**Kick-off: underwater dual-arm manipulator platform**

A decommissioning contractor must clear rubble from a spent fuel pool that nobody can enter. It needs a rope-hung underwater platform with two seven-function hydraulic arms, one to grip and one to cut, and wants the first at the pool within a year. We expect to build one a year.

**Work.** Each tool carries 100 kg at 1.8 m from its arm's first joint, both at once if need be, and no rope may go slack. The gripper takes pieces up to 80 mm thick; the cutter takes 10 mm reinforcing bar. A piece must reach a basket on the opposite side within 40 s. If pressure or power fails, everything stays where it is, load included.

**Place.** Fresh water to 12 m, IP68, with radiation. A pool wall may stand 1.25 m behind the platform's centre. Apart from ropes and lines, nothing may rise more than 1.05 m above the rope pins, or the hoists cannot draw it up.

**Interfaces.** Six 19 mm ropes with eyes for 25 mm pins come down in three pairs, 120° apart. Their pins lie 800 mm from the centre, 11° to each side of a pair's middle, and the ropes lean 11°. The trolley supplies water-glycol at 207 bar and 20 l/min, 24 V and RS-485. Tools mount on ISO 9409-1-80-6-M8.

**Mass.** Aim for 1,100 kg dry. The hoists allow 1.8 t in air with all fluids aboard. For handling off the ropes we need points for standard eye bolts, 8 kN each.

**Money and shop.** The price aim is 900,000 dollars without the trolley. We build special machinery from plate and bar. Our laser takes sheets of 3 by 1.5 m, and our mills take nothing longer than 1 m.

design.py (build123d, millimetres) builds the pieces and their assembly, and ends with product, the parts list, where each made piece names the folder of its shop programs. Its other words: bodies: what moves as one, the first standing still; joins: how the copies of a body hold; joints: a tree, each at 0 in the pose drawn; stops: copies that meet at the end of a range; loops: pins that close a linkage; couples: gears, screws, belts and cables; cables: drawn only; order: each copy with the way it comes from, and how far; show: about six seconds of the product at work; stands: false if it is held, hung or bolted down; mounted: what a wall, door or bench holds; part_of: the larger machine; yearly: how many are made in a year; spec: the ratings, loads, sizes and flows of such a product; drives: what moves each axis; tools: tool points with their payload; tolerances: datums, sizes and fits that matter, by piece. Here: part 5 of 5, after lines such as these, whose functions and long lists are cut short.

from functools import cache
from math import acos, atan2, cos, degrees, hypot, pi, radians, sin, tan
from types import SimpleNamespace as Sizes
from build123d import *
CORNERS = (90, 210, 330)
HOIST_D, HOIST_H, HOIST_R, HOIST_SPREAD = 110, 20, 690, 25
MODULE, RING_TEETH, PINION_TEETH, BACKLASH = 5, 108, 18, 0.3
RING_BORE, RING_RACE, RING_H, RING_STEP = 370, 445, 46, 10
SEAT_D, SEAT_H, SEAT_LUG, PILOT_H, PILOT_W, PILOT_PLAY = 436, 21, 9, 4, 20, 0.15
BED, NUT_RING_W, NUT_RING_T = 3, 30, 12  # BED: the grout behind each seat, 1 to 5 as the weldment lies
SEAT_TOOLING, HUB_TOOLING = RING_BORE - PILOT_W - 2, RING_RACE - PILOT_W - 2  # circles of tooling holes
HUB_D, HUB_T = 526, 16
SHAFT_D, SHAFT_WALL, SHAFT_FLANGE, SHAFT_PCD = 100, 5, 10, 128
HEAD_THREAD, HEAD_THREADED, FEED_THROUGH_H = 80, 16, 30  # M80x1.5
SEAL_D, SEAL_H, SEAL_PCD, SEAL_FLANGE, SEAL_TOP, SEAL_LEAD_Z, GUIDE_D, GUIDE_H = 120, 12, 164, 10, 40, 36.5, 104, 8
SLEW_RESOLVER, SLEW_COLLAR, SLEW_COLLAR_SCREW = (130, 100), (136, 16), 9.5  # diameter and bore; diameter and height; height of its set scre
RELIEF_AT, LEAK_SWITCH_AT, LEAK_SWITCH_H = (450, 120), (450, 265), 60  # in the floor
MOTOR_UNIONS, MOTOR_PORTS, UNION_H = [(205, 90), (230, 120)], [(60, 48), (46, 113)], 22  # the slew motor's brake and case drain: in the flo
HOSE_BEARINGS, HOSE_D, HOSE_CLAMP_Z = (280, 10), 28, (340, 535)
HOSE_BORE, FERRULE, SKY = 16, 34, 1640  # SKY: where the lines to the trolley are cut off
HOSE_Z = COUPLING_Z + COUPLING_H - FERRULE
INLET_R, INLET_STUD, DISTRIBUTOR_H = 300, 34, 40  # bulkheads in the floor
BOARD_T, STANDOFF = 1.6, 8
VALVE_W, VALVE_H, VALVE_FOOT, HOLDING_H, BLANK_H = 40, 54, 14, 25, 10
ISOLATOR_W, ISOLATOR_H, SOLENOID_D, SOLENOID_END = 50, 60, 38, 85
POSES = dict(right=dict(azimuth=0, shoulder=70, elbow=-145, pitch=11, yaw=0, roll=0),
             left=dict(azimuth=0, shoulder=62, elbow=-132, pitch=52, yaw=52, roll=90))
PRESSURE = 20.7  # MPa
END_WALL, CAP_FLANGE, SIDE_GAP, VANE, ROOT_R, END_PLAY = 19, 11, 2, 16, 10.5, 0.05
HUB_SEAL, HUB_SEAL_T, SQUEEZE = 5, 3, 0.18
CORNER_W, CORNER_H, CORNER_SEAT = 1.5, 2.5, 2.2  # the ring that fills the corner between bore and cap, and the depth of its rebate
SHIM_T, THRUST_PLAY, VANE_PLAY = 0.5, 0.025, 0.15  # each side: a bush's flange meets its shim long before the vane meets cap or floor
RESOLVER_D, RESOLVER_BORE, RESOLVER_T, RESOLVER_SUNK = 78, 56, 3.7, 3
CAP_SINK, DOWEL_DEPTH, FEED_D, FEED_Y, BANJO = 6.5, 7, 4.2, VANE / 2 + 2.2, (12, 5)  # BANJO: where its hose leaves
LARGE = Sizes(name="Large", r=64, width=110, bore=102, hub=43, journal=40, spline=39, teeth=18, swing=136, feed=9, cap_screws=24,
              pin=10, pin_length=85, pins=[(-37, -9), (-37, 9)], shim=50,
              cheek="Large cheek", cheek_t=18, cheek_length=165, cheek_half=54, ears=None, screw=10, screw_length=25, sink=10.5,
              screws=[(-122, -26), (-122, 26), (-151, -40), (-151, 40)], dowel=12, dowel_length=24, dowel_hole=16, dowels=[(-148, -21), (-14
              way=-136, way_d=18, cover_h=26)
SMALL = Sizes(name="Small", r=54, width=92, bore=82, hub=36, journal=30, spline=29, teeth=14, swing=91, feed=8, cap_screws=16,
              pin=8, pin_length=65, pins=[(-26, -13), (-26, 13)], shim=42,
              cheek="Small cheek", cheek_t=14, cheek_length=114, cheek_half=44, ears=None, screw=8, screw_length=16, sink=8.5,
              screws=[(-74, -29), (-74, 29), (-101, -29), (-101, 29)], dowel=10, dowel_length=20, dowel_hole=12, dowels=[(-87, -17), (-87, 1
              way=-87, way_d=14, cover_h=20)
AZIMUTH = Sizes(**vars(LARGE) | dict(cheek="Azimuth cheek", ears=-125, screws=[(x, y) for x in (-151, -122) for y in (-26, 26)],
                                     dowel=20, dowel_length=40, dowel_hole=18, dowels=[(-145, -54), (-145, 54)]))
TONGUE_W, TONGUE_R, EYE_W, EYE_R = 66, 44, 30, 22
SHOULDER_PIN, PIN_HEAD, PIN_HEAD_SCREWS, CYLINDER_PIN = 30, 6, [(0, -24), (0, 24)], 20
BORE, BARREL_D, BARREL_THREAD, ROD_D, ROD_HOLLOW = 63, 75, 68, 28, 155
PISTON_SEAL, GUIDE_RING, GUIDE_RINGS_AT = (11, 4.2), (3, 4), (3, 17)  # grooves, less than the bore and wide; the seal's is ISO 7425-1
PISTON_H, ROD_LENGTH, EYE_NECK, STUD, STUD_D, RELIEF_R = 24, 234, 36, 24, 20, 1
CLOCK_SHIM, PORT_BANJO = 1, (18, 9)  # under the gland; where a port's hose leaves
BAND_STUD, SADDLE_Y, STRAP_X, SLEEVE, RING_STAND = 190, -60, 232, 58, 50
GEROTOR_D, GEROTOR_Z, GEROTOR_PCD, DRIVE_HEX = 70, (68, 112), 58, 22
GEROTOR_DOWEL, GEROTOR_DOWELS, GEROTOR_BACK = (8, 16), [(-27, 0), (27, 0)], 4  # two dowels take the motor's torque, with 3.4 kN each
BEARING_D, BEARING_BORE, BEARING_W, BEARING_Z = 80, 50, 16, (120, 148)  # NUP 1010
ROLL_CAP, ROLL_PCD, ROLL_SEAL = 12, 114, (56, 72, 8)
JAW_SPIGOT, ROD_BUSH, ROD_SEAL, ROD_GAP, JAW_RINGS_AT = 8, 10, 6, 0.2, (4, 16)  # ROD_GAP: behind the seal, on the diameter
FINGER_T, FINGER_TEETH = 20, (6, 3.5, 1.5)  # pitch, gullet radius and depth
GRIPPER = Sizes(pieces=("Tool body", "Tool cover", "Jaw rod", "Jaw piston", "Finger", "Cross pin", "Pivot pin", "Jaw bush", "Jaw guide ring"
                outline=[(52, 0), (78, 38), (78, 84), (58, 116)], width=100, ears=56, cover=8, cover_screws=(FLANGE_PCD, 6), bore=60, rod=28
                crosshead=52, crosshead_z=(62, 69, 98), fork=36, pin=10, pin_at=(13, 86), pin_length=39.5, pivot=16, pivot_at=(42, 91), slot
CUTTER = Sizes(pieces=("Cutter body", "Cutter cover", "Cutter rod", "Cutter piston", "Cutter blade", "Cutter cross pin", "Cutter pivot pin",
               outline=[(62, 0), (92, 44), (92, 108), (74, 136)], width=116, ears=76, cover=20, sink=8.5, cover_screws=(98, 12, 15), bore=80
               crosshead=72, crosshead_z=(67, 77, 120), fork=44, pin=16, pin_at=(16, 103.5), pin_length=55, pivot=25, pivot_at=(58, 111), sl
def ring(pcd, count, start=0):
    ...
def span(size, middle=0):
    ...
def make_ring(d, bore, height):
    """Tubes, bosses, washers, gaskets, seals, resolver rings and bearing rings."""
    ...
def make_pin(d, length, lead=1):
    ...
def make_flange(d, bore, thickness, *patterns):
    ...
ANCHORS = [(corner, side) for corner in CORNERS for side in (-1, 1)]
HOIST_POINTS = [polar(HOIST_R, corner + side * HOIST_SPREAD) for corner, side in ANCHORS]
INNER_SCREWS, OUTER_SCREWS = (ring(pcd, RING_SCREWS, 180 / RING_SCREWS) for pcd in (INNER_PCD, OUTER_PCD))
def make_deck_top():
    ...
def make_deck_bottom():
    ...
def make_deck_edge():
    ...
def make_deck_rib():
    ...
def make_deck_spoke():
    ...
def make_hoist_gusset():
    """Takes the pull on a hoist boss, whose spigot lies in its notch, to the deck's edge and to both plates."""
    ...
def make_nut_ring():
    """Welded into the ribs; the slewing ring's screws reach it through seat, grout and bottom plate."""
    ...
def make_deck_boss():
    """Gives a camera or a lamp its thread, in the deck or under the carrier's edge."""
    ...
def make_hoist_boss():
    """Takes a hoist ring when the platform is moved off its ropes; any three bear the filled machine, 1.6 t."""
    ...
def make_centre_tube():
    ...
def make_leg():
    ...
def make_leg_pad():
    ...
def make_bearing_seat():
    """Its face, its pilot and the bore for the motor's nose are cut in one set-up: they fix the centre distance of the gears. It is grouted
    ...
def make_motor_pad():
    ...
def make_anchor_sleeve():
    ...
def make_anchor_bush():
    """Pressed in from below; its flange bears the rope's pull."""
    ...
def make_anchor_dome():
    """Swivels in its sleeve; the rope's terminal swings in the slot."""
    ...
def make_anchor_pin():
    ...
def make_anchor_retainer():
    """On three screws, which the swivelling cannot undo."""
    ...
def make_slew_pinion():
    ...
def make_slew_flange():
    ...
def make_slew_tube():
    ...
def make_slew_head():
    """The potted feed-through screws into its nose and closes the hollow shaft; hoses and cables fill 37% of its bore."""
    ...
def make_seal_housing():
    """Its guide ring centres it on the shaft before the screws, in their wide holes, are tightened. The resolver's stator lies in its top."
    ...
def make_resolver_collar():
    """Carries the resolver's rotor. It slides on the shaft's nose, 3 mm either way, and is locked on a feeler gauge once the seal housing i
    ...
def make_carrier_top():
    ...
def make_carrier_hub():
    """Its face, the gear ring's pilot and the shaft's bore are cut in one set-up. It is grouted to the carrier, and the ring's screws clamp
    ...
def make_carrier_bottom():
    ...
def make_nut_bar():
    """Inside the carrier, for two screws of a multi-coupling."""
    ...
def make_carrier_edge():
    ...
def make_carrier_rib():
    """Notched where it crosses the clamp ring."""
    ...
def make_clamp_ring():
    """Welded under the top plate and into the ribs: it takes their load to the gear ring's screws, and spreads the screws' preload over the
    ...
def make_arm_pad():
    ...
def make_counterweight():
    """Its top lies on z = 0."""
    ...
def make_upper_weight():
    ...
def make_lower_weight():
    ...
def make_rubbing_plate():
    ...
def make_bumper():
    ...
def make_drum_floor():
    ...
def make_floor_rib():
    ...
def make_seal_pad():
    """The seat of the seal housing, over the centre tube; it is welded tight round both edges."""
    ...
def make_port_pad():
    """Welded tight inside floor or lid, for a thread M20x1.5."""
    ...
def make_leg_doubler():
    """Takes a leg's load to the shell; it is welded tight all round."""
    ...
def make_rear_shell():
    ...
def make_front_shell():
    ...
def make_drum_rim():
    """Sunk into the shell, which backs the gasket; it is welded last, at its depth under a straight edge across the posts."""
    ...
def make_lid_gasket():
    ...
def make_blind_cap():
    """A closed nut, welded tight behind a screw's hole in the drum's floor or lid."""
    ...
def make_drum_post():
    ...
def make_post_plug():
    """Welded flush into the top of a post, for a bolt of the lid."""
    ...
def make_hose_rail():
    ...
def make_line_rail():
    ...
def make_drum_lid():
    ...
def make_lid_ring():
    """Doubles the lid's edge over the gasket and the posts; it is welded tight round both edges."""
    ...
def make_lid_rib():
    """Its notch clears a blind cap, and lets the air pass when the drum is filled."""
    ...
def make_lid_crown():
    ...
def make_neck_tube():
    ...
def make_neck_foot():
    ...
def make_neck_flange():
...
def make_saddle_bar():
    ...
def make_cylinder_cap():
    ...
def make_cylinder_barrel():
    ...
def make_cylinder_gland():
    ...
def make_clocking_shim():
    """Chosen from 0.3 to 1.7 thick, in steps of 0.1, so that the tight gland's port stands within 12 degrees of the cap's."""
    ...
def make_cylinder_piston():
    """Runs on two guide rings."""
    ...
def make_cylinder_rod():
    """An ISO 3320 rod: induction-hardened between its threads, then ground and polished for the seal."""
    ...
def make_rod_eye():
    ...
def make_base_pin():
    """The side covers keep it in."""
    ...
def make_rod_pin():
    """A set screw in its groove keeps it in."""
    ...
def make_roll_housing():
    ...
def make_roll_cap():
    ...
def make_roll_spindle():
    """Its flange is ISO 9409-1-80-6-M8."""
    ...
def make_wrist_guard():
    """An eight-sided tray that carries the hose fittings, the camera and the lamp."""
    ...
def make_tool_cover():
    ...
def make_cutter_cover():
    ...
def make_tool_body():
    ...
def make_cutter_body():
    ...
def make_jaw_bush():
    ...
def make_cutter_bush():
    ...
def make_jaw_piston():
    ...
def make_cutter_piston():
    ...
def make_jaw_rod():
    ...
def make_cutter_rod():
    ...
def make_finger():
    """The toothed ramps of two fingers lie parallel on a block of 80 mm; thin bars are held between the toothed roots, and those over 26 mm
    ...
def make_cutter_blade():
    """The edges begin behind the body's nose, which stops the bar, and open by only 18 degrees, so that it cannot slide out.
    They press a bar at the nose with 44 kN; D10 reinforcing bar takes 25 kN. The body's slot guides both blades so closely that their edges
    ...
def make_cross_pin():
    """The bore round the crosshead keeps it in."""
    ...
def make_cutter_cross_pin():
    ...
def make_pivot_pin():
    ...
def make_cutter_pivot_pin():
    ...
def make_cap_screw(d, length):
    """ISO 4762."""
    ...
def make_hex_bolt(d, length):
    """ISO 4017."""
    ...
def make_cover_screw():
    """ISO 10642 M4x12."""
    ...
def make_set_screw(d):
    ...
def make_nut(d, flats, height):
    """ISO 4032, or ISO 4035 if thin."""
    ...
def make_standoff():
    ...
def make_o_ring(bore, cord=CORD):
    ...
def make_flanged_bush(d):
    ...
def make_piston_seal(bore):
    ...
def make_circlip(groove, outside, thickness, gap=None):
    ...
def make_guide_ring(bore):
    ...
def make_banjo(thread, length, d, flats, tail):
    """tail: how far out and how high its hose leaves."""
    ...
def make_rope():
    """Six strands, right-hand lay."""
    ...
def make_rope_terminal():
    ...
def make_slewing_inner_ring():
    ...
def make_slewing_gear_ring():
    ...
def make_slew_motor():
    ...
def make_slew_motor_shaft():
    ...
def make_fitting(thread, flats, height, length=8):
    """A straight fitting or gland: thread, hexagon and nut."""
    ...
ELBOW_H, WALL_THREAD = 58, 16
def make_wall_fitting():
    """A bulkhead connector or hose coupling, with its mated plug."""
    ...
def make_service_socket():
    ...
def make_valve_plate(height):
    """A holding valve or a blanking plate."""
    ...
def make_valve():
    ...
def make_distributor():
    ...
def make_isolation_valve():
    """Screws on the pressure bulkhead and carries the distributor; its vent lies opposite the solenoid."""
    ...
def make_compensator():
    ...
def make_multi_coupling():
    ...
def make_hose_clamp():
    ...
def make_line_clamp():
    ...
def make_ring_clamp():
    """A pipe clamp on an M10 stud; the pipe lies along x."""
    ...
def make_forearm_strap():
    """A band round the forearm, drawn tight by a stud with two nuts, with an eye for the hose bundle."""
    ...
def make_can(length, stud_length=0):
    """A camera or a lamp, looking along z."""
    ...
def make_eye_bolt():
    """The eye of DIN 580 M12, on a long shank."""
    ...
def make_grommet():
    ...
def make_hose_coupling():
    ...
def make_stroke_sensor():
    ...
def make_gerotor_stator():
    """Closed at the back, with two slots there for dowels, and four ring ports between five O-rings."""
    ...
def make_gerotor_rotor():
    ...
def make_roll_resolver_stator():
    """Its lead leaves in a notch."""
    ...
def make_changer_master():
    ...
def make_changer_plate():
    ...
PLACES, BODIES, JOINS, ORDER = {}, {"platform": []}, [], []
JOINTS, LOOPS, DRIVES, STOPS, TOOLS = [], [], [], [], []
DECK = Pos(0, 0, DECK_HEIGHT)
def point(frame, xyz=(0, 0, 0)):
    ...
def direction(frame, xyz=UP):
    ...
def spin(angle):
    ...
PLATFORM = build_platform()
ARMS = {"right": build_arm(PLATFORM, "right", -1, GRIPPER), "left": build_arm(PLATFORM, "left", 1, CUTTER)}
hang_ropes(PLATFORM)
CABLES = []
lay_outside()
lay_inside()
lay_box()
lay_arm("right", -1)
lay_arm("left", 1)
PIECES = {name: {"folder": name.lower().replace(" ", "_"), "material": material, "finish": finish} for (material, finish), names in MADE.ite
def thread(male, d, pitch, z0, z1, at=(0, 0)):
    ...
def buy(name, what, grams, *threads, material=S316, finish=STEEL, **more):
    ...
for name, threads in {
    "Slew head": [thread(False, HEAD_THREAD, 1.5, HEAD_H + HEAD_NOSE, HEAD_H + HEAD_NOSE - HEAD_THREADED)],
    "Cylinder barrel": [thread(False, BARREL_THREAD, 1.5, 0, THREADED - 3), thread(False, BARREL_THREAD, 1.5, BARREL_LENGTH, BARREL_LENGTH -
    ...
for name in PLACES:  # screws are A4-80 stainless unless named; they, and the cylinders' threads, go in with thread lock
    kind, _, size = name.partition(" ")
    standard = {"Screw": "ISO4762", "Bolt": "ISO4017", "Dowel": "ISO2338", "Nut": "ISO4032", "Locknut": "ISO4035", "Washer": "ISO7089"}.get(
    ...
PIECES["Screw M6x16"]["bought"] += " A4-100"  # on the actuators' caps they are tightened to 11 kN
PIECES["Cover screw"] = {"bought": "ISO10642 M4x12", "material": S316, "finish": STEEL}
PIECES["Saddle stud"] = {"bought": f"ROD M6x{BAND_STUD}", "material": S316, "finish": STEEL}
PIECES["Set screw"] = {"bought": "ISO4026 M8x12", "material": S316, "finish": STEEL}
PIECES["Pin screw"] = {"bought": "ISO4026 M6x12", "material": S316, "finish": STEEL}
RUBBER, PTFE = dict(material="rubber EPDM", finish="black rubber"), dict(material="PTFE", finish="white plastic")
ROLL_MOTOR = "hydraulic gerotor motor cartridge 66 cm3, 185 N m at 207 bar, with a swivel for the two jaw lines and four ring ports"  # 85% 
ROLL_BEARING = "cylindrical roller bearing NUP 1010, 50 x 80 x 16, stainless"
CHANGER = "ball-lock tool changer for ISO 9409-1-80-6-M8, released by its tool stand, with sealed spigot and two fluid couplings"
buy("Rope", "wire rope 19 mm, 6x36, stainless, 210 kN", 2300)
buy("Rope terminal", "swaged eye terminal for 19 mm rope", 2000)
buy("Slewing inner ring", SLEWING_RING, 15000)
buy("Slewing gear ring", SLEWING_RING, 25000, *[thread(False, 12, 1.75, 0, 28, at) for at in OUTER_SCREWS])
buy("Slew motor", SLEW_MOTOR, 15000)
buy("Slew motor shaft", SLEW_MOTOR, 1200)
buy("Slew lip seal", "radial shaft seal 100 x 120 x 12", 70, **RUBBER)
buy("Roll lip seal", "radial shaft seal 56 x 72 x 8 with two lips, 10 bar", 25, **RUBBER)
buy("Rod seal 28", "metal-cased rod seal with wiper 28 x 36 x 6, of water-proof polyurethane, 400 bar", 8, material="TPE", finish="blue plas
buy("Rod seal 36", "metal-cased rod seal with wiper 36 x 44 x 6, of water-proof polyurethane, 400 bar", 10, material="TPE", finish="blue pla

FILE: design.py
for d in (GRIPPER.bore, BORE, CUTTER.bore):  # they are stretched over their pistons
    buy(f"Piston seal {d}", f"piston seal ISO 7425-1, a glide ring of water-proof polyurethane on an energiser, {d} x {d - PISTON_SEAL[0]} x {PISTON_SEAL[1]}, 400 bar", 5,
        material="TPE", finish="blue plastic")
buy("Piston guide ring", "split PTFE guide ring 63 x 60 x 4", 3, **PTFE, flexible=True)
for t in (GRIPPER, CUTTER):
    buy(t.pieces[-1], f"split guide ring of fabric laminate {t.bore} x {t.bore - GUIDE_RING[0]} x {GUIDE_RING[1]}, 100 MPa", 2, material="phenolic laminate", finish="#8a6a3c plastic", flexible=True)
for a in (LARGE, SMALL):  # the squeeze brings a corner ring flush with the bore, as drawn
    buy(f"Corner ring {a.bore}", f"rectangular sealing ring of water-proof polyurethane {a.bore} x {cap_seat(a):g} x {CORNER_H}", 1.3, material="TPE", finish="blue plastic")
    buy(f"Thrust shim {a.journal}", f"shim ring DIN 988 {a.journal} x {a.shim} x {SHIM_T}, hard-rolled stainless", 3, material="stainless spring steel 301")
for name, grams in (("Seat grout", 460), ("Hub grout", 560)):
    buy(name, "metal-filled epoxy grout for preloaded joints, 110 MPa", grams, material="epoxy", finish="dark grey paint")
buy("Hub seal 40", "spring-energised PTFE shaft and face seal 40 x 50 x 3, 250 bar", 5, **PTFE)
buy("Hub seal 30", "spring-energised PTFE shaft and face seal 30 x 40 x 3, 250 bar", 4, **PTFE)
buy("Bonded seal 16", "bonded sealing washer 16.7 x 24 x 1.5", 2)
buy("Bonded seal 6", "bonded sealing washer 6.7 x 11 x 1", 0.4)
buy("Bush 40", "flanged bush 40 x 44 x 16, stainless with a woven PTFE liner, 180 MPa", 38)
buy("Bush 30", "flanged bush 30 x 34 x 16, stainless with a woven PTFE liner, 180 MPa", 29)
buy("Eye bush", "bush 20 x 23 x 30, stainless with a woven PTFE liner, 180 MPa", 21)
buy("Resolver stator", "pancake resolver stator 78 x 56, potted, 5 V", 40, material="FR4", finish="black plastic")
buy("Resolver rotor", "pancake resolver rotor 78 x 56, passive", 35, material="FR4", finish="copper")
buy("Slew resolver stator", "pancake resolver stator 130 x 100, potted, 5 V", 95, material="FR4", finish="black plastic")
buy("Slew resolver rotor", "pancake resolver rotor 130 x 100, passive", 80, material="FR4", finish="copper")
buy("Roll motor stator", ROLL_MOTOR, 750, *[thread(False, 6, 1, 0, 16, at) for at in ring(GEROTOR_PCD, 4, 45)])
buy("Roll motor rotor", ROLL_MOTOR, 380)
buy("Roll resolver stator", "frameless resolver stator 80 x 66 x 12, potted, 5 V", 130, finish="copper")
buy("Roll resolver rotor", "frameless resolver rotor 65 x 50 x 10, passive", 100)
buy("Bearing outer ring", ROLL_BEARING, 150)
buy("Bearing inner ring", ROLL_BEARING, 110)
buy("Circlip 50", "circlip DIN 471 50 x 2", 10, material="stainless spring steel 301", flexible=True)
buy("Circlip 25", "circlip DIN 471 25 x 1.2", 2, material="stainless spring steel 301", flexible=True)
buy("Circlip 16", "circlip DIN 471 16 x 1", 1, material="stainless spring steel 301", flexible=True)
buy("Changer master", CHANGER, 1400)
buy("Changer plate", CHANGER, 850)
buy("Servo valve", "two-stage servo valve ISO 10372 size 01, 4 L/min, potted coil 500 ohm, 10 mA", 250, finish="black paint")
buy("Lift servo valve", "two-stage servo valve ISO 10372 size 01, 7 L/min, potted coil 500 ohm, 10 mA", 250, finish="black paint")
buy("Isolation valve", "3/2 solenoid poppet valve, normally closed with its outlet vented, 25 L/min, 250 bar, potted coil 24 V 8 W, with swivel nut and stud M20x1.5", 1400,
    thread(False, 20, 1.5, 0, 16), thread(True, 20, 1.5, ISOLATOR_H, ISOLATOR_H + 14))
buy("Drum relief valve", "low-pressure relief valve M20x1.5 with face seal, opens at 0.1 bar, 20 L/min at 0.2 bar", 180, thread(True, 20, 1.5, 0, -14))
buy("Leak switch", "differential pressure switch M20x1.5 with face seal, vented through its stud, opens at 0.07 bar, 24 V 1 A, potted", 260, thread(True, 20, 1.5, 0, -14))
buy("Holding valve", "sandwich valve ISO 10372 size 01: two checks that the supply pressure holds open, two port reliefs 230 bar", 260)
buy("Blanking plate", "blanking plate ISO 10372 size 01, with seals", 120)
buy("Port plug", "plug ISO 9974-4 M12x1.5", 18, thread(True, 12, 1.5, 0, -12))
buy("Line plug", "plug ISO 9974-4 M10x1", 10, thread(True, 10, 1, 0, -8))
buy("Drum plug", "plug ISO 9974-4 M20x1.5", 70, thread(True, 20, 1.5, 0, -14))
buy("Port fitting", "hose fitting ISO 9974-2 M12x1.5", 35, thread(True, 12, 1.5, 0, -12))
buy("Line fitting", "hose fitting ISO 9974-2 M10x1", 22, thread(True, 10, 1, 0, -8))
buy("Distributor", "four-way hose distributor with swivel nut M20x1.5, 250 bar", 260, thread(False, 20, 1.5, 0, 16))
buy("Compensator", "bladder compensator 12 L, on a hollow stud M20x1.5 with face seal", 3500, thread(True, 20, 1.5, 0, -22), finish="black rubber")
buy("Feed-through", "potted feed-through M80x1.5 with face seal, for 30 hoses and 2 cables of 8 mm, 10 bar", 1100, thread(True, HEAD_THREAD, 1.5, 0, -HEAD_THREADED))
buy("Multi coupling", "multi-coupling for 15 hoses, 250 bar, with an underwater plug", 3200)
buy("Slew guide ring", "PTFE guide ring 100 x 104 x 8", 11, **PTFE)
buy("Banjo", "banjo fitting M5 for 6 mm hose, 400 bar", 7, thread(True, 5, 0.8, 0, -5))
buy("Port banjo", "banjo fitting M10x1 for 6 mm hose, 315 bar", 40, thread(True, 10, 1, 0, -8))
buy("Guard elbow", "elbow from hose to tube, with M10x1 mounting stud", 24, thread(True, 10, 1, 0, -9))
buy("Bulkhead fitting", "bulkhead union M20x1.5 for 16 mm tube, with face seal", 210, thread(True, 20, 1.5, 0, -INLET_STUD))
buy("Floor union", "bulkhead union M16x1.5 for 8 mm hose, with face seal, 315 bar", 70, thread(True, 16, 1.5, 0, -WALL_THREAD))
buy("Lid penetrator", "underwater cable penetrator M20x1.5 with face seal", 190, thread(True, 20, 1.5, 0, -22))
buy("Lead gland", "cable gland M10x1, IP68", 14, thread(True, 10, 1, 0, -8))
buy("Box gland", "cable gland M20x1.5 for 8 to 14 mm, IP68", 50, thread(True, 20, 1.5, 0, -8))
buy("Bay connector", "underwater bulkhead connector M12x1 with face seal, five ways, with plug", 30, thread(True, 12, 1, 0, -8))
buy("Wall connector", "underwater bulkhead connector M16x1.5 with plug", 160, thread(True, 16, 1.5, 0, -WALL_THREAD))
buy("Wall coupling", "bulkhead quick coupling M16x1.5 with plug, 250 bar", 180, thread(True, 16, 1.5, 0, -WALL_THREAD))
buy("Service socket", "underwater seven-way socket M20x1.5", 1000, thread(True, 20, 1.5, 0, -24))
buy("Standoff", "male-female standoff M3 x 8", 2, thread(True, 3, 0.5, 0, -3.5), thread(False, 3, 0.5, STANDOFF, 2))
buy("Hose clamp", "block clamp for 28 mm hose, for two M6 screws", 700)
buy("Supply hose", "hydraulic hose EN 856 4SP DN16, 350 bar", 1550, **RUBBER)
buy("Grommet", "rubber grommet for a 30 mm hole in 4 mm plate", 5, **RUBBER)
buy("Hose coupling", "swaged coupling from 28 mm hose to 16 mm tube", 420)
buy("Line clamp", "line holder for lines to 16 mm, for one M6 screw", 50, material="PA6", finish="#e6e0d6 plastic")
buy("Ring clamp", "pipe clamp 58 mm with M10 stud", 330, thread(True, 10, 1.5, 0, -12))
buy("Forearm strap", "band clamp 20 x 3 with M6 stud and hose eye", 480)
buy("Lifting eye", "long-shank eye bolt M12 x 28", 180, thread(True, 12, 1.75, 0, -28))
buy("Stroke sensor", "inductive in-cylinder position sensor with face seal, 150 mm, 5 V", 70, thread(True, 8, 1.25, 0, -8))  # the hollow rod is its target
buy("Wrist camera", "radiation-tolerant underwater camera 58 x 150, 24 V 3 W", 900)
buy("Wrist lamp", "underwater LED lamp 58 x 80, 24 V 10 W", 500)
buy("Deck camera", "radiation-tolerant underwater camera 58 x 62, 24 V 3 W", 450, thread(True, 12, 1.75, 0, -24))
buy("Deck lamp", "underwater LED lamp 58 x 62, 24 V 10 W", 420, thread(True, 12, 1.75, 0, -24))


def copies(name, shape):
    return [place * shape for place in PLACES[name]]


if __name__ == "__main__":
    assembly = Compound(children=[
        *copies("Deck top", make_deck_top()),  # Deck top
        *copies("Deck bottom", make_deck_bottom()),  # Deck bottom
        *copies("Deck edge", make_deck_edge()),  # Deck edge
        *copies("Deck rib", make_deck_rib()),  # Deck rib
        *copies("Deck spoke", make_deck_spoke()),  # Deck spoke
        *copies("Hoist gusset", make_hoist_gusset()),  # Hoist gusset
        *copies("Deck boss", make_deck_boss()),  # Deck boss
        *copies("Hoist boss", make_hoist_boss()),  # Hoist boss
        *copies("Centre tube", make_centre_tube()),  # Centre tube
        *copies("Leg", make_leg()),  # Leg
        *copies("Leg pad", make_leg_pad()),  # Leg pad
        *copies("Bearing seat", make_bearing_seat()),  # Bearing seat
        *copies("Nut ring", make_nut_ring()),  # Nut ring
        *copies("Motor pad", make_motor_pad()),  # Motor pad
        *copies("Anchor sleeve", make_anchor_sleeve()),  # Anchor sleeve
        *copies("Anchor bush", make_anchor_bush()),  # Anchor bush
        *copies("Anchor retainer", make_anchor_retainer()),  # Anchor retainer
        *copies("Slew flange", make_slew_flange()),  # Slew flange
        *copies("Slew tube", make_slew_tube()),  # Slew tube
        *copies("Carrier top", make_carrier_top()),  # Carrier top
        *copies("Carrier bottom", make_carrier_bottom()),  # Carrier bottom
        *copies("Carrier edge", make_carrier_edge()),  # Carrier edge
        *copies("Carrier rib", make_carrier_rib()),  # Carrier rib
        *copies("Clamp ring", make_clamp_ring()),  # Clamp ring
        *copies("Nut bar", make_nut_bar()),  # Nut bar
        *copies("Carrier hub", make_carrier_hub()),  # Carrier hub
        *copies("Arm pad", make_arm_pad()),  # Arm pad
        *copies("Counterweight", make_counterweight()),  # Counterweight
        *copies("Upper weight", make_upper_weight()),  # Upper weight
        *copies("Lower weight", make_lower_weight()),  # Lower weight
        *copies("Drum floor", make_drum_floor()),  # Drum floor
        *copies("Floor rib", make_floor_rib()),  # Floor rib
        *copies("Seal pad", make_seal_pad()),  # Seal pad
        *copies("Port pad", make_port_pad()),  # Port pad
        *copies("Leg doubler", make_leg_doubler()),  # Leg doubler
        *copies("Rear shell", make_rear_shell()),  # Rear shell
        *copies("Front shell", make_front_shell()),  # Front shell
        *copies("Drum rim", make_drum_rim()),  # Drum rim
        *copies("Drum post", make_drum_post()),  # Drum post
        *copies("Post plug", make_post_plug()),  # Post plug
        *copies("Blind cap", make_blind_cap()),  # Blind cap
        *copies("Hose rail", make_hose_rail()),  # Hose rail
        *copies("Line rail", make_line_rail()),  # Line rail
        *copies("Drum lid", make_drum_lid()),  # Drum lid
        *copies("Lid ring", make_lid_ring()),  # Lid ring
        *copies("Lid rib", make_lid_rib()),  # Lid rib
        *copies("Lid crown", make_lid_crown()),  # Lid crown
        *copies("Neck tube", make_neck_tube()),  # Neck tube
        *copies("Neck foot", make_neck_foot()),  # Neck foot
        *copies("Neck flange", make_neck_flange()),  # Neck flange
        *copies("Neck cap", make_neck_cap()),  # Neck cap
        *copies("Box foot", make_box_foot()),  # Box foot
        *copies("Hood flange", make_hood_flange()),  # Hood flange
        *copies("Hood wall", make_hood_wall()),  # Hood wall
        *copies("Hood top", make_hood_top()),  # Hood top
        *copies("Earth boss", make_earth_boss()),  # Earth boss
        *copies("Wrist guard", make_wrist_guard()),  # Wrist guard
        *copies("Saddle bar", make_saddle_bar()),  # Saddle bar
        *copies("Anchor dome", make_anchor_dome()),  # Anchor dome
        *copies("Slew head", make_slew_head()),  # Slew head
        *copies("Seal housing", make_seal_housing()),  # Seal housing
        *copies("Resolver collar", make_resolver_collar()),  # Resolver collar
        *copies("Manifold", make_manifold()),  # Manifold
        *copies("Cylinder cap", make_cylinder_cap()),  # Cylinder cap
        *copies("Cylinder barrel", make_cylinder_barrel()),  # Cylinder barrel
        *copies("Anchor pin", make_anchor_pin()),  # Anchor pin
        *copies("Slew pinion", make_slew_pinion()),  # Slew pinion
        *copies("Large vane rotor", make_large_vane_rotor()),  # Large vane rotor
        *copies("Small vane rotor", make_small_vane_rotor()),  # Small vane rotor
        *copies("Shoulder pin", make_shoulder_pin()),  # Shoulder pin
        *copies("Base pin", make_base_pin()),  # Base pin
        *copies("Rod pin", make_rod_pin()),  # Rod pin
        *copies("Pivot pin", make_pivot_pin()),  # Pivot pin
        *copies("Cutter pivot pin", make_cutter_pivot_pin()),  # Cutter pivot pin
        *copies("Jaw rod", make_jaw_rod()),  # Jaw rod

        *copies("Cutter rod", make_cutter_rod()),  # Cutter rod
        *copies("Finger", make_finger()),  # Finger
        *copies("Cutter blade", make_cutter_blade()),  # Cutter blade
        *copies("Large cap", make_large_cap()),  # Large cap
        *copies("Small cap", make_small_cap()),  # Small cap
        *copies("Cylinder rod", make_cylinder_rod()),  # Cylinder rod
        *copies("Rod eye", make_rod_eye()),  # Rod eye
        *copies("Roll spindle", make_roll_spindle()),  # Roll spindle
        *copies("Cross pin", make_cross_pin()),  # Cross pin
        *copies("Cutter cross pin", make_cutter_cross_pin()),  # Cutter cross pin
        *copies("Arm base", make_arm_base()),  # Arm base
        *copies("Shoulder housing", make_shoulder_housing()),  # Shoulder housing
        *copies("Upper arm", make_upper_arm()),  # Upper arm
        *copies("Upper arm cover", make_upper_arm_cover()),  # Upper arm cover
        *copies("Upper arm hose cover", make_upper_arm_hose_cover()),  # Upper arm hose cover
        *copies("Forearm", make_forearm()),  # Forearm
        *copies("Forearm cover", make_forearm_cover()),  # Forearm cover
        *copies("Forearm hose cover", make_forearm_hose_cover()),  # Forearm hose cover
        *copies("Wrist knuckle", make_wrist_knuckle()),  # Wrist knuckle
        *copies("Large cheek", make_large_cheek()),  # Large cheek
        *copies("Small cheek", make_small_cheek()),  # Small cheek
        *copies("Azimuth cheek", make_azimuth_cheek()),  # Azimuth cheek
        *copies("Large line cover", make_large_line_cover()),  # Large line cover
        *copies("Small line cover", make_small_line_cover()),  # Small line cover
        *copies("Yaw line cover", make_yaw_line_cover()),  # Yaw line cover
        *copies("Hose saddle", make_hose_saddle()),  # Hose saddle
        *copies("Roll housing", make_roll_housing()),  # Roll housing
        *copies("Roll cap", make_roll_cap()),  # Roll cap
        *copies("Tool cover", make_tool_cover()),  # Tool cover
        *copies("Tool body", make_tool_body()),  # Tool body
        *copies("Cutter cover", make_cutter_cover()),  # Cutter cover
        *copies("Cutter body", make_cutter_body()),  # Cutter body
        *copies("Large abutment", make_large_abutment()),  # Large abutment
        *copies("Small abutment", make_small_abutment()),  # Small abutment
        *copies("Cylinder gland", make_cylinder_gland()),  # Cylinder gland
        *copies("Clocking shim", make_clocking_shim()),  # Clocking shim
        *copies("Cylinder piston", make_cylinder_piston()),  # Cylinder piston
        *copies("Jaw piston", make_jaw_piston()),  # Jaw piston
        *copies("Cutter piston", make_cutter_piston()),  # Cutter piston
        *copies("Jaw bush", make_jaw_bush()),  # Jaw bush
        *copies("Cutter bush", make_cutter_bush()),  # Cutter bush
        *copies("Box tray", make_box_tray()),  # Box tray
        *copies("Rubbing plate", make_rubbing_plate()),  # Rubbing plate
        *copies("Bumper", make_bumper()),  # Bumper
        *copies("Lid gasket", make_lid_gasket()),  # Lid gasket
        *copies("Box gasket", make_box_gasket()),  # Box gasket
        *copies("Forearm gasket", make_forearm_gasket()),  # Forearm gasket
        *copies("Large vane seal", make_large_vane_seal()),  # Large vane seal
        *copies("Small vane seal", make_small_vane_seal()),  # Small vane seal
        *copies("Large vane energiser", make_large_vane_energiser()),  # Large vane energiser
        *copies("Small vane energiser", make_small_vane_energiser()),  # Small vane energiser
        *copies("Large abutment seal", make_large_abutment_seal()),  # Large abutment seal
        *copies("Small abutment seal", make_small_abutment_seal()),  # Small abutment seal
        *copies("Large hub strip", make_large_hub_strip()),  # Large hub strip
        *copies("Small hub strip", make_small_hub_strip()),  # Small hub strip
        *copies("Valve driver board", make_valve_driver_board()),  # Valve driver board
        *copies("Sensor board", make_sensor_board()),  # Sensor board
        *copies("Banjo", make_banjo(5, 5, 9, 7, BANJO)),  # Banjo
        *copies("Bearing inner ring", make_ring(65, BEARING_BORE - 0.02, BEARING_W)),  # Bearing inner ring
        *copies("Bearing outer ring", make_ring(BEARING_D, 65.1, BEARING_W)),  # Bearing outer ring
        *copies("Blanking plate", make_valve_plate(BLANK_H)),  # Blanking plate
        *copies("Bolt M8x25", make_hex_bolt(8, 25)),  # Bolt M8x25
        *copies("Bolt M10x16", make_hex_bolt(10, 16)),  # Bolt M10x16
        *copies("Bolt M12x30", make_hex_bolt(12, 30)),  # Bolt M12x30
        *copies("Bolt M16x30", make_hex_bolt(16, 30)),  # Bolt M16x30
        *copies("Bolt M16x120", make_hex_bolt(16, 120)),  # Bolt M16x120
        *copies("Bonded seal 6", make_ring(11, 6.7, 1)),  # Bonded seal 6
        *copies("Bonded seal 16", make_ring(24, 16.7, 1.5)),  # Bonded seal 16
        *copies("Box gland", make_fitting(20, 24, 24)),  # Box gland
        *copies("Bulkhead fitting", make_fitting(20, 36, 30, INLET_STUD)),  # Bulkhead fitting
        *copies("Bush 30", make_flanged_bush(30)),  # Bush 30
        *copies("Bush 40", make_flanged_bush(40)),  # Bush 40
        *copies("Bay connector", make_fitting(12, 16, 22)),  # Bay connector
        *copies("Changer master", make_changer_master()),  # Changer master
        *copies("Changer plate", make_changer_plate()),  # Changer plate
        *copies("Circlip 16", make_circlip(15.2, 20.4, 1)),  # Circlip 16
        *copies("Circlip 25", make_circlip(23.9, 30, 1.2)),  # Circlip 25
        *copies("Circlip 50", make_circlip(47, 58, 2)),  # Circlip 50
        *copies("Compensator", make_compensator()),  # Compensator
        *copies("Corner ring 82", make_ring(cap_seat(SMALL), SMALL.bore, CORNER_H)),  # Corner ring 82
        *copies("Corner ring 102", make_ring(cap_seat(LARGE), LARGE.bore, CORNER_H)),  # Corner ring 102
        *copies("Cover screw", make_cover_screw()),  # Cover screw
        *copies("Cutter guide ring", make_guide_ring(CUTTER.bore)),  # Cutter guide ring
        *copies("Deck camera", make_can(62, 24)),  # Deck camera
        *copies("Deck lamp", make_can(62, 24)),  # Deck lamp
        *copies("Distributor", make_distributor()),  # Distributor
        *copies("Dowel 8x16", make_pin(*GEROTOR_DOWEL)),  # Dowel 8x16
        *copies("Dowel 8x65", make_pin(8, 65)),  # Dowel 8x65
        *copies("Dowel 10x16", make_pin(10, 16)),  # Dowel 10x16
        *copies("Dowel 10x20", make_pin(10, 20)),  # Dowel 10x20
        *copies("Dowel 10x85", make_pin(10, 85)),  # Dowel 10x85
        *copies("Dowel 12x24", make_pin(12, 24)),  # Dowel 12x24
        *copies("Dowel 20x40", make_pin(20, 40, 2)),  # Dowel 20x40
        *copies("Drum plug", make_fitting(20, 27, 9, 14)),  # Drum plug
        *copies("Drum relief valve", make_fitting(20, 32, 45, 14)),  # Drum relief valve
        *copies("Eye bush", make_ring(CYLINDER_PIN + 3, CYLINDER_PIN + 0.04, EYE_W)),  # Eye bush
        *copies("Feed-through", make_fitting(HEAD_THREAD, 90, FEED_THROUGH_H, HEAD_THREADED)),  # Feed-through
        *copies("Floor union", make_fitting(16, 24, UNION_H, WALL_THREAD)),  # Floor union
        *copies("Forearm strap", make_forearm_strap()),  # Forearm strap
        *copies("Grommet", make_grommet()),  # Grommet
        *copies("Guard elbow", make_fitting(10, 14, 18, 9)),  # Guard elbow
        *copies("Holding valve", make_valve_plate(HOLDING_H)),  # Holding valve
        *copies("Hose clamp", make_hose_clamp()),  # Hose clamp
        *copies("Hose coupling", make_hose_coupling()),  # Hose coupling
        *copies("Hub grout", make_flange(HUB_D, HUB_TOOLING + 10, BED, (OUTER_SCREWS, 16))),  # Hub grout
        *copies("Hub seal 30", make_ring(30 + 2 * HUB_SEAL, 29.95, HUB_SEAL_T + END_PLAY)),  # Hub seal 30
        *copies("Hub seal 40", make_ring(40 + 2 * HUB_SEAL, 39.95, HUB_SEAL_T + END_PLAY)),  # Hub seal 40
        *copies("Isolation valve", make_isolation_valve()),  # Isolation valve
        *copies("Jaw guide ring", make_guide_ring(GRIPPER.bore)),  # Jaw guide ring
        *copies("Lead gland", make_fitting(10, 13, 14)),  # Lead gland
        *copies("Leak switch", make_fitting(20, 36, LEAK_SWITCH_H, 14)),  # Leak switch
        *copies("Lid penetrator", make_fitting(20, 36, 30, 22)),  # Lid penetrator
        *copies("Lift servo valve", make_valve()),  # Lift servo valve
        *copies("Lifting eye", make_eye_bolt()),  # Lifting eye
        *copies("Line clamp", make_line_clamp()),  # Line clamp
        *copies("Line fitting", make_fitting(10, 14, 18)),  # Line fitting
        *copies("Line plug", make_fitting(10, 14, 4)),  # Line plug
        *copies("Locknut M10x1", make_nut(10, 16, 5)),  # Locknut M10x1
        *copies("Locknut M16x1.5", make_nut(16, 24, 8)),  # Locknut M16x1.5
        *copies("Locknut M20x1.5", make_nut(20, 30, 10)),  # Locknut M20x1.5
        *copies("Multi coupling", make_multi_coupling()),  # Multi coupling
        *copies("Nut M6", make_nut(6, 10, 5.2)),  # Nut M6
        *copies("Nut M10", make_nut(10, 16, 8.4)),  # Nut M10
        *copies("O-ring 18x2", make_o_ring(18, 2)),  # O-ring 18x2
        *copies("O-ring 22x2", make_o_ring(22, 2)),  # O-ring 22x2
        *copies("O-ring 56x2.5", make_o_ring(56, 2.5)),  # O-ring 56x2.5
        *copies("O-ring 59x2.5", make_o_ring(59, 2.5)),  # O-ring 59x2.5
        *copies("O-ring 66x2", make_o_ring(66, 2)),  # O-ring 66x2
        *copies("O-ring 76x2.5", make_o_ring(76, 2.5)),  # O-ring 76x2.5
        *copies("O-ring 81x2.5", make_o_ring(81, 2.5)),  # O-ring 81x2.5
        *copies("O-ring 90x2.5", make_o_ring(90, 2.5)),  # O-ring 90x2.5
        *copies("O-ring 101x2.5", make_o_ring(101, 2.5)),  # O-ring 101x2.5
        *copies("O-ring 133x3", make_o_ring(133, 3)),  # O-ring 133x3
        *copies("Pin screw", make_set_screw(6)),  # Pin screw
        *copies("Piston guide ring", make_guide_ring(BORE)),  # Piston guide ring
        *copies("Piston seal 60", make_piston_seal(60)),  # Piston seal 60
        *copies("Piston seal 63", make_piston_seal(63)),  # Piston seal 63
        *copies("Piston seal 80", make_piston_seal(80)),  # Piston seal 80
        *copies("Port banjo", make_banjo(10, 8, 16, 14, PORT_BANJO)),  # Port banjo
        *copies("Port fitting", make_fitting(12, 17, 26, 12)),  # Port fitting
        *copies("Port plug", make_fitting(12, 17, 5, 12)),  # Port plug
        *copies("Resolver rotor", make_ring(RESOLVER_D, RESOLVER_BORE, RESOLVER_T)),  # Resolver rotor
        *copies("Resolver stator", make_ring(RESOLVER_D, RESOLVER_BORE, RESOLVER_T)),  # Resolver stator
        *copies("Ring clamp", make_ring_clamp()),  # Ring clamp
        *copies("Rod seal 36", make_ring(CUTTER.rod + 8, CUTTER.rod - 1.2, ROD_SEAL)),  # Rod seal 36
        *copies("Rod seal 28", make_ring(ROD_D + 8, ROD_D - 1.2, ROD_SEAL)),  # Rod seal 28
        *copies("Roll lip seal", make_ring(ROLL_SEAL[1], ROLL_SEAL[0], ROLL_SEAL[2])),  # Roll lip seal
        *copies("Roll motor rotor", make_gerotor_rotor()),  # Roll motor rotor
        *copies("Roll motor stator", make_gerotor_stator()),  # Roll motor stator
        *copies("Roll resolver rotor", make_ring(64.6, BEARING_BORE, 10)),  # Roll resolver rotor
        *copies("Roll resolver stator", make_roll_resolver_stator()),  # Roll resolver stator
        *copies("Rope", make_rope()),  # Rope
        *copies("Rope terminal", make_rope_terminal()),  # Rope terminal
        *copies("Saddle stud", make_ring(6, 0, -BAND_STUD)),  # Saddle stud
        *copies("Screw M3x6", make_cap_screw(3, 6)),  # Screw M3x6
        *copies("Screw M4x16", make_cap_screw(4, 16)),  # Screw M4x16
        *copies("Screw M4x45", make_cap_screw(4, 45)),  # Screw M4x45
        *copies("Screw M5x8", make_cap_screw(5, 8)),  # Screw M5x8
        *copies("Screw M5x12", make_cap_screw(5, 12)),  # Screw M5x12
        *copies("Screw M5x16", make_cap_screw(5, 16)),  # Screw M5x16
        *copies("Screw M6x12", make_cap_screw(6, 12)),  # Screw M6x12
        *copies("Screw M6x16", make_cap_screw(6, 16)),  # Screw M6x16
        *copies("Screw M6x25", make_cap_screw(6, 25)),  # Screw M6x25
        *copies("Screw M6x45", make_cap_screw(6, 45)),  # Screw M6x45
        *copies("Screw M6x50", make_cap_screw(6, 50)),  # Screw M6x50
        *copies("Screw M6x55", make_cap_screw(6, 55)),  # Screw M6x55
        *copies("Screw M8x16", make_cap_screw(8, 16)),  # Screw M8x16
        *copies("Screw M8x20", make_cap_screw(8, 20)),  # Screw M8x20
        *copies("Screw M8x25", make_cap_screw(8, 25)),  # Screw M8x25
        *copies("Screw M8x30", make_cap_screw(8, 30)),  # Screw M8x30
        *copies("Screw M10x20", make_cap_screw(10, 20)),  # Screw M10x20
        *copies("Screw M10x25", make_cap_screw(10, 25)),  # Screw M10x25
        *copies("Screw M12x50", make_cap_screw(12, 50)),  # Screw M12x50
        *copies("Screw M12x80", make_cap_screw(12, 80)),  # Screw M12x80
        *copies("Screw M16x45", make_cap_screw(16, 45)),  # Screw M16x45
        *copies("Seat grout", make_flange(SEAT_D, RING_BORE - 2 * PILOT_W, BED, (INNER_SCREWS, 16))),  # Seat grout
        *copies("Service socket", make_service_socket()),  # Service socket
        *copies("Servo valve", make_valve()),  # Servo valve
        *copies("Set screw", make_set_screw(8)),  # Set screw
        *copies("Slew guide ring", make_ring(GUIDE_D, SHAFT_D + 0.1, GUIDE_H)),  # Slew guide ring
        *copies("Slew lip seal", make_ring(SEAL_D, SHAFT_D, SEAL_H)),  # Slew lip seal
        *copies("Slew motor", make_slew_motor()),  # Slew motor
        *copies("Slew motor shaft", make_slew_motor_shaft()),  # Slew motor shaft
        *copies("Slew resolver rotor", make_ring(*SLEW_RESOLVER, RESOLVER_T)),  # Slew resolver rotor
        *copies("Slew resolver stator", make_ring(*SLEW_RESOLVER, RESOLVER_T)),  # Slew resolver stator
        *copies("Slewing gear ring", make_slewing_gear_ring()),  # Slewing gear ring
        *copies("Slewing inner ring", make_slewing_inner_ring()),  # Slewing inner ring
        *copies("Standoff", make_standoff()),  # Standoff
        *copies("Stroke sensor", make_stroke_sensor()),  # Stroke sensor
        *copies("Supply hose", make_ring(HOSE_D, HOSE_BORE, SKY - HOSE_Z)),  # Supply hose
        *copies("Thrust shim 30", make_ring(SMALL.shim, SMALL.journal + 0.1, SHIM_T)),  # Thrust shim 30
        *copies("Thrust shim 40", make_ring(LARGE.shim, LARGE.journal + 0.1, SHIM_T)),  # Thrust shim 40
        *copies("Wall connector", make_wall_fitting()),  # Wall connector
        *copies("Wall coupling", make_wall_fitting()),  # Wall coupling
        *copies("Washer M12", make_ring(24, 13, 2.5)),  # Washer M12
        *copies("Wrist camera", make_can(150)),  # Wrist camera
        *copies("Wrist lamp", make_can(80)),  # Wrist lamp
    ])


def reach(arm, **angles):
    return {f"{arm} {name}": angle - POSES[arm].get(name, 0) for name, angle in angles.items()}


def vane_feed(a, clevis):
    """From under the banjo in the rotor's end to the chamber beside its vane."""
    end, chamber_z = a.width / 2 + SIDE_GAP + a.cheek_t - 10, chamber_length(a) / 2 - 6
    return {"of": "water-glycol", "bar": 10 * PRESSURE, "in": point(clevis, (0, a.feed, end)), "out": point(clevis, (a.hub / 4, FEED_Y, chamber_z)), "bore": 3}


TOLERANCES = {"together": [[AZIMUTH.cheek, "Arm base"], [LARGE.cheek, "Upper arm"], [SMALL.cheek, "Forearm"], [SMALL.cheek, "Roll housing"]]}
for a in (LARGE, SMALL):  # the ends of the vane stand clear of cap and floor
    TOLERANCES[f"{a.name} vane rotor"] = {"features": [{"at": [a.bore / 2 - 8, VANE / 2 - 1, z], "place": 0.025} for z in span(chamber_length(a) - 2 * VANE_PLAY)]}
for name, faces, place in (("Cutter body", [[CUTTER.pivot_at[0], y, CUTTER.pivot_at[1] - 18] for y in span(CUTTER.slot)], 0.02), ("Cutter blade", [[0, -20, z] for z in span(FINGER_T)], 0.01)):
    TOLERANCES[name] = {"features": [{"at": at, "place": place} for at in faces]}  # the blades' side play
TOLERANCES["Cylinder rod"] = {"features": [{"at": [ROD_D / 2, 0, ROD_LENGTH / 2], "size": "h7", "ra": 0.2}]}  # the seal's running face

product = {
    "name": "Underwater dual-arm manipulator platform",
    "yearly": 1,
    "part_of": "fuel handling machine, whose six hoists carry the ropes",
    "stands": False,
    "mounted": [f"Rope-{k + 1}" for k in range(len(ANCHORS))],
    "pieces": PIECES,
    "bodies": BODIES,
    "joins": JOINS,
    "joints": JOINTS,
    "loops": LOOPS,
    "stops": STOPS,
    "couples": [{"follows": "slew pinion", "drive": "slew", "ratio": -RING_TEETH / PINION_TEETH, "between": ["Slew pinion-1", "Slewing gear ring-1"]}],
    "drives": DRIVES,
    "tools": TOOLS,
    "cables": CABLES,
    "tolerances": TOLERANCES,
    "order": ORDER + PLATFORM.steps,
    "show": [
        {"move": {**reach("right", azimuth=5, shoulder=45, elbow=-60, pitch=-20, yaw=10, roll=90, jaw=GRIPPER.stroke),
                  **reach("left", azimuth=-3, shoulder=48, elbow=-62, pitch=-20, yaw=0, roll=0, jaw=CUTTER.stroke)}, "seconds": 1.5},
        {"move": {**reach("right", shoulder=44, elbow=-70, pitch=-28), **reach("left", shoulder=44, elbow=-70, pitch=-28, yaw=-10)}, "seconds": 0.8},
        {"move": reach("right", jaw=0), "seconds": 0.4},
        {"move": reach("left", jaw=0), "seconds": 0.4},
        {"move": {"slew": -45, **reach("right", azimuth=-25, shoulder=20, elbow=5, pitch=-75, yaw=-20, roll=-90),
                  **reach("left", azimuth=25, shoulder=30, elbow=-10, pitch=-40, yaw=30, roll=90)}, "seconds": 1.6},
        {"move": reach("right", jaw=GRIPPER.stroke), "seconds": 0.4},
        {"move": {"slew": 0, **reach("right", **POSES["right"], jaw=0), **reach("left", **POSES["left"])}, "seconds": 1.4},
    ],
    "spec": {"grams": 1_100_000, "volts": 24, "ip": 68, "depth_m": 12,
             # Hoists and slings are chosen for the whole machine with its counterweight: 1.26 t dry, and 1.6 t with the drum filled. Three bosses take that on slings at 30 degrees.
             "loads": [{"on": "Hoist boss-1", "newtons": 8000, "way": direction(spin(CORNERS[0] - HOIST_SPREAD) * Rot(0, -30, 0)), "at": point(DECK, (*HOIST_POINTS[0], HOIST_H))}],
             "flows": [vane_feed(LARGE, f.clevis["elbow"]) for f in ARMS.values()]},
}
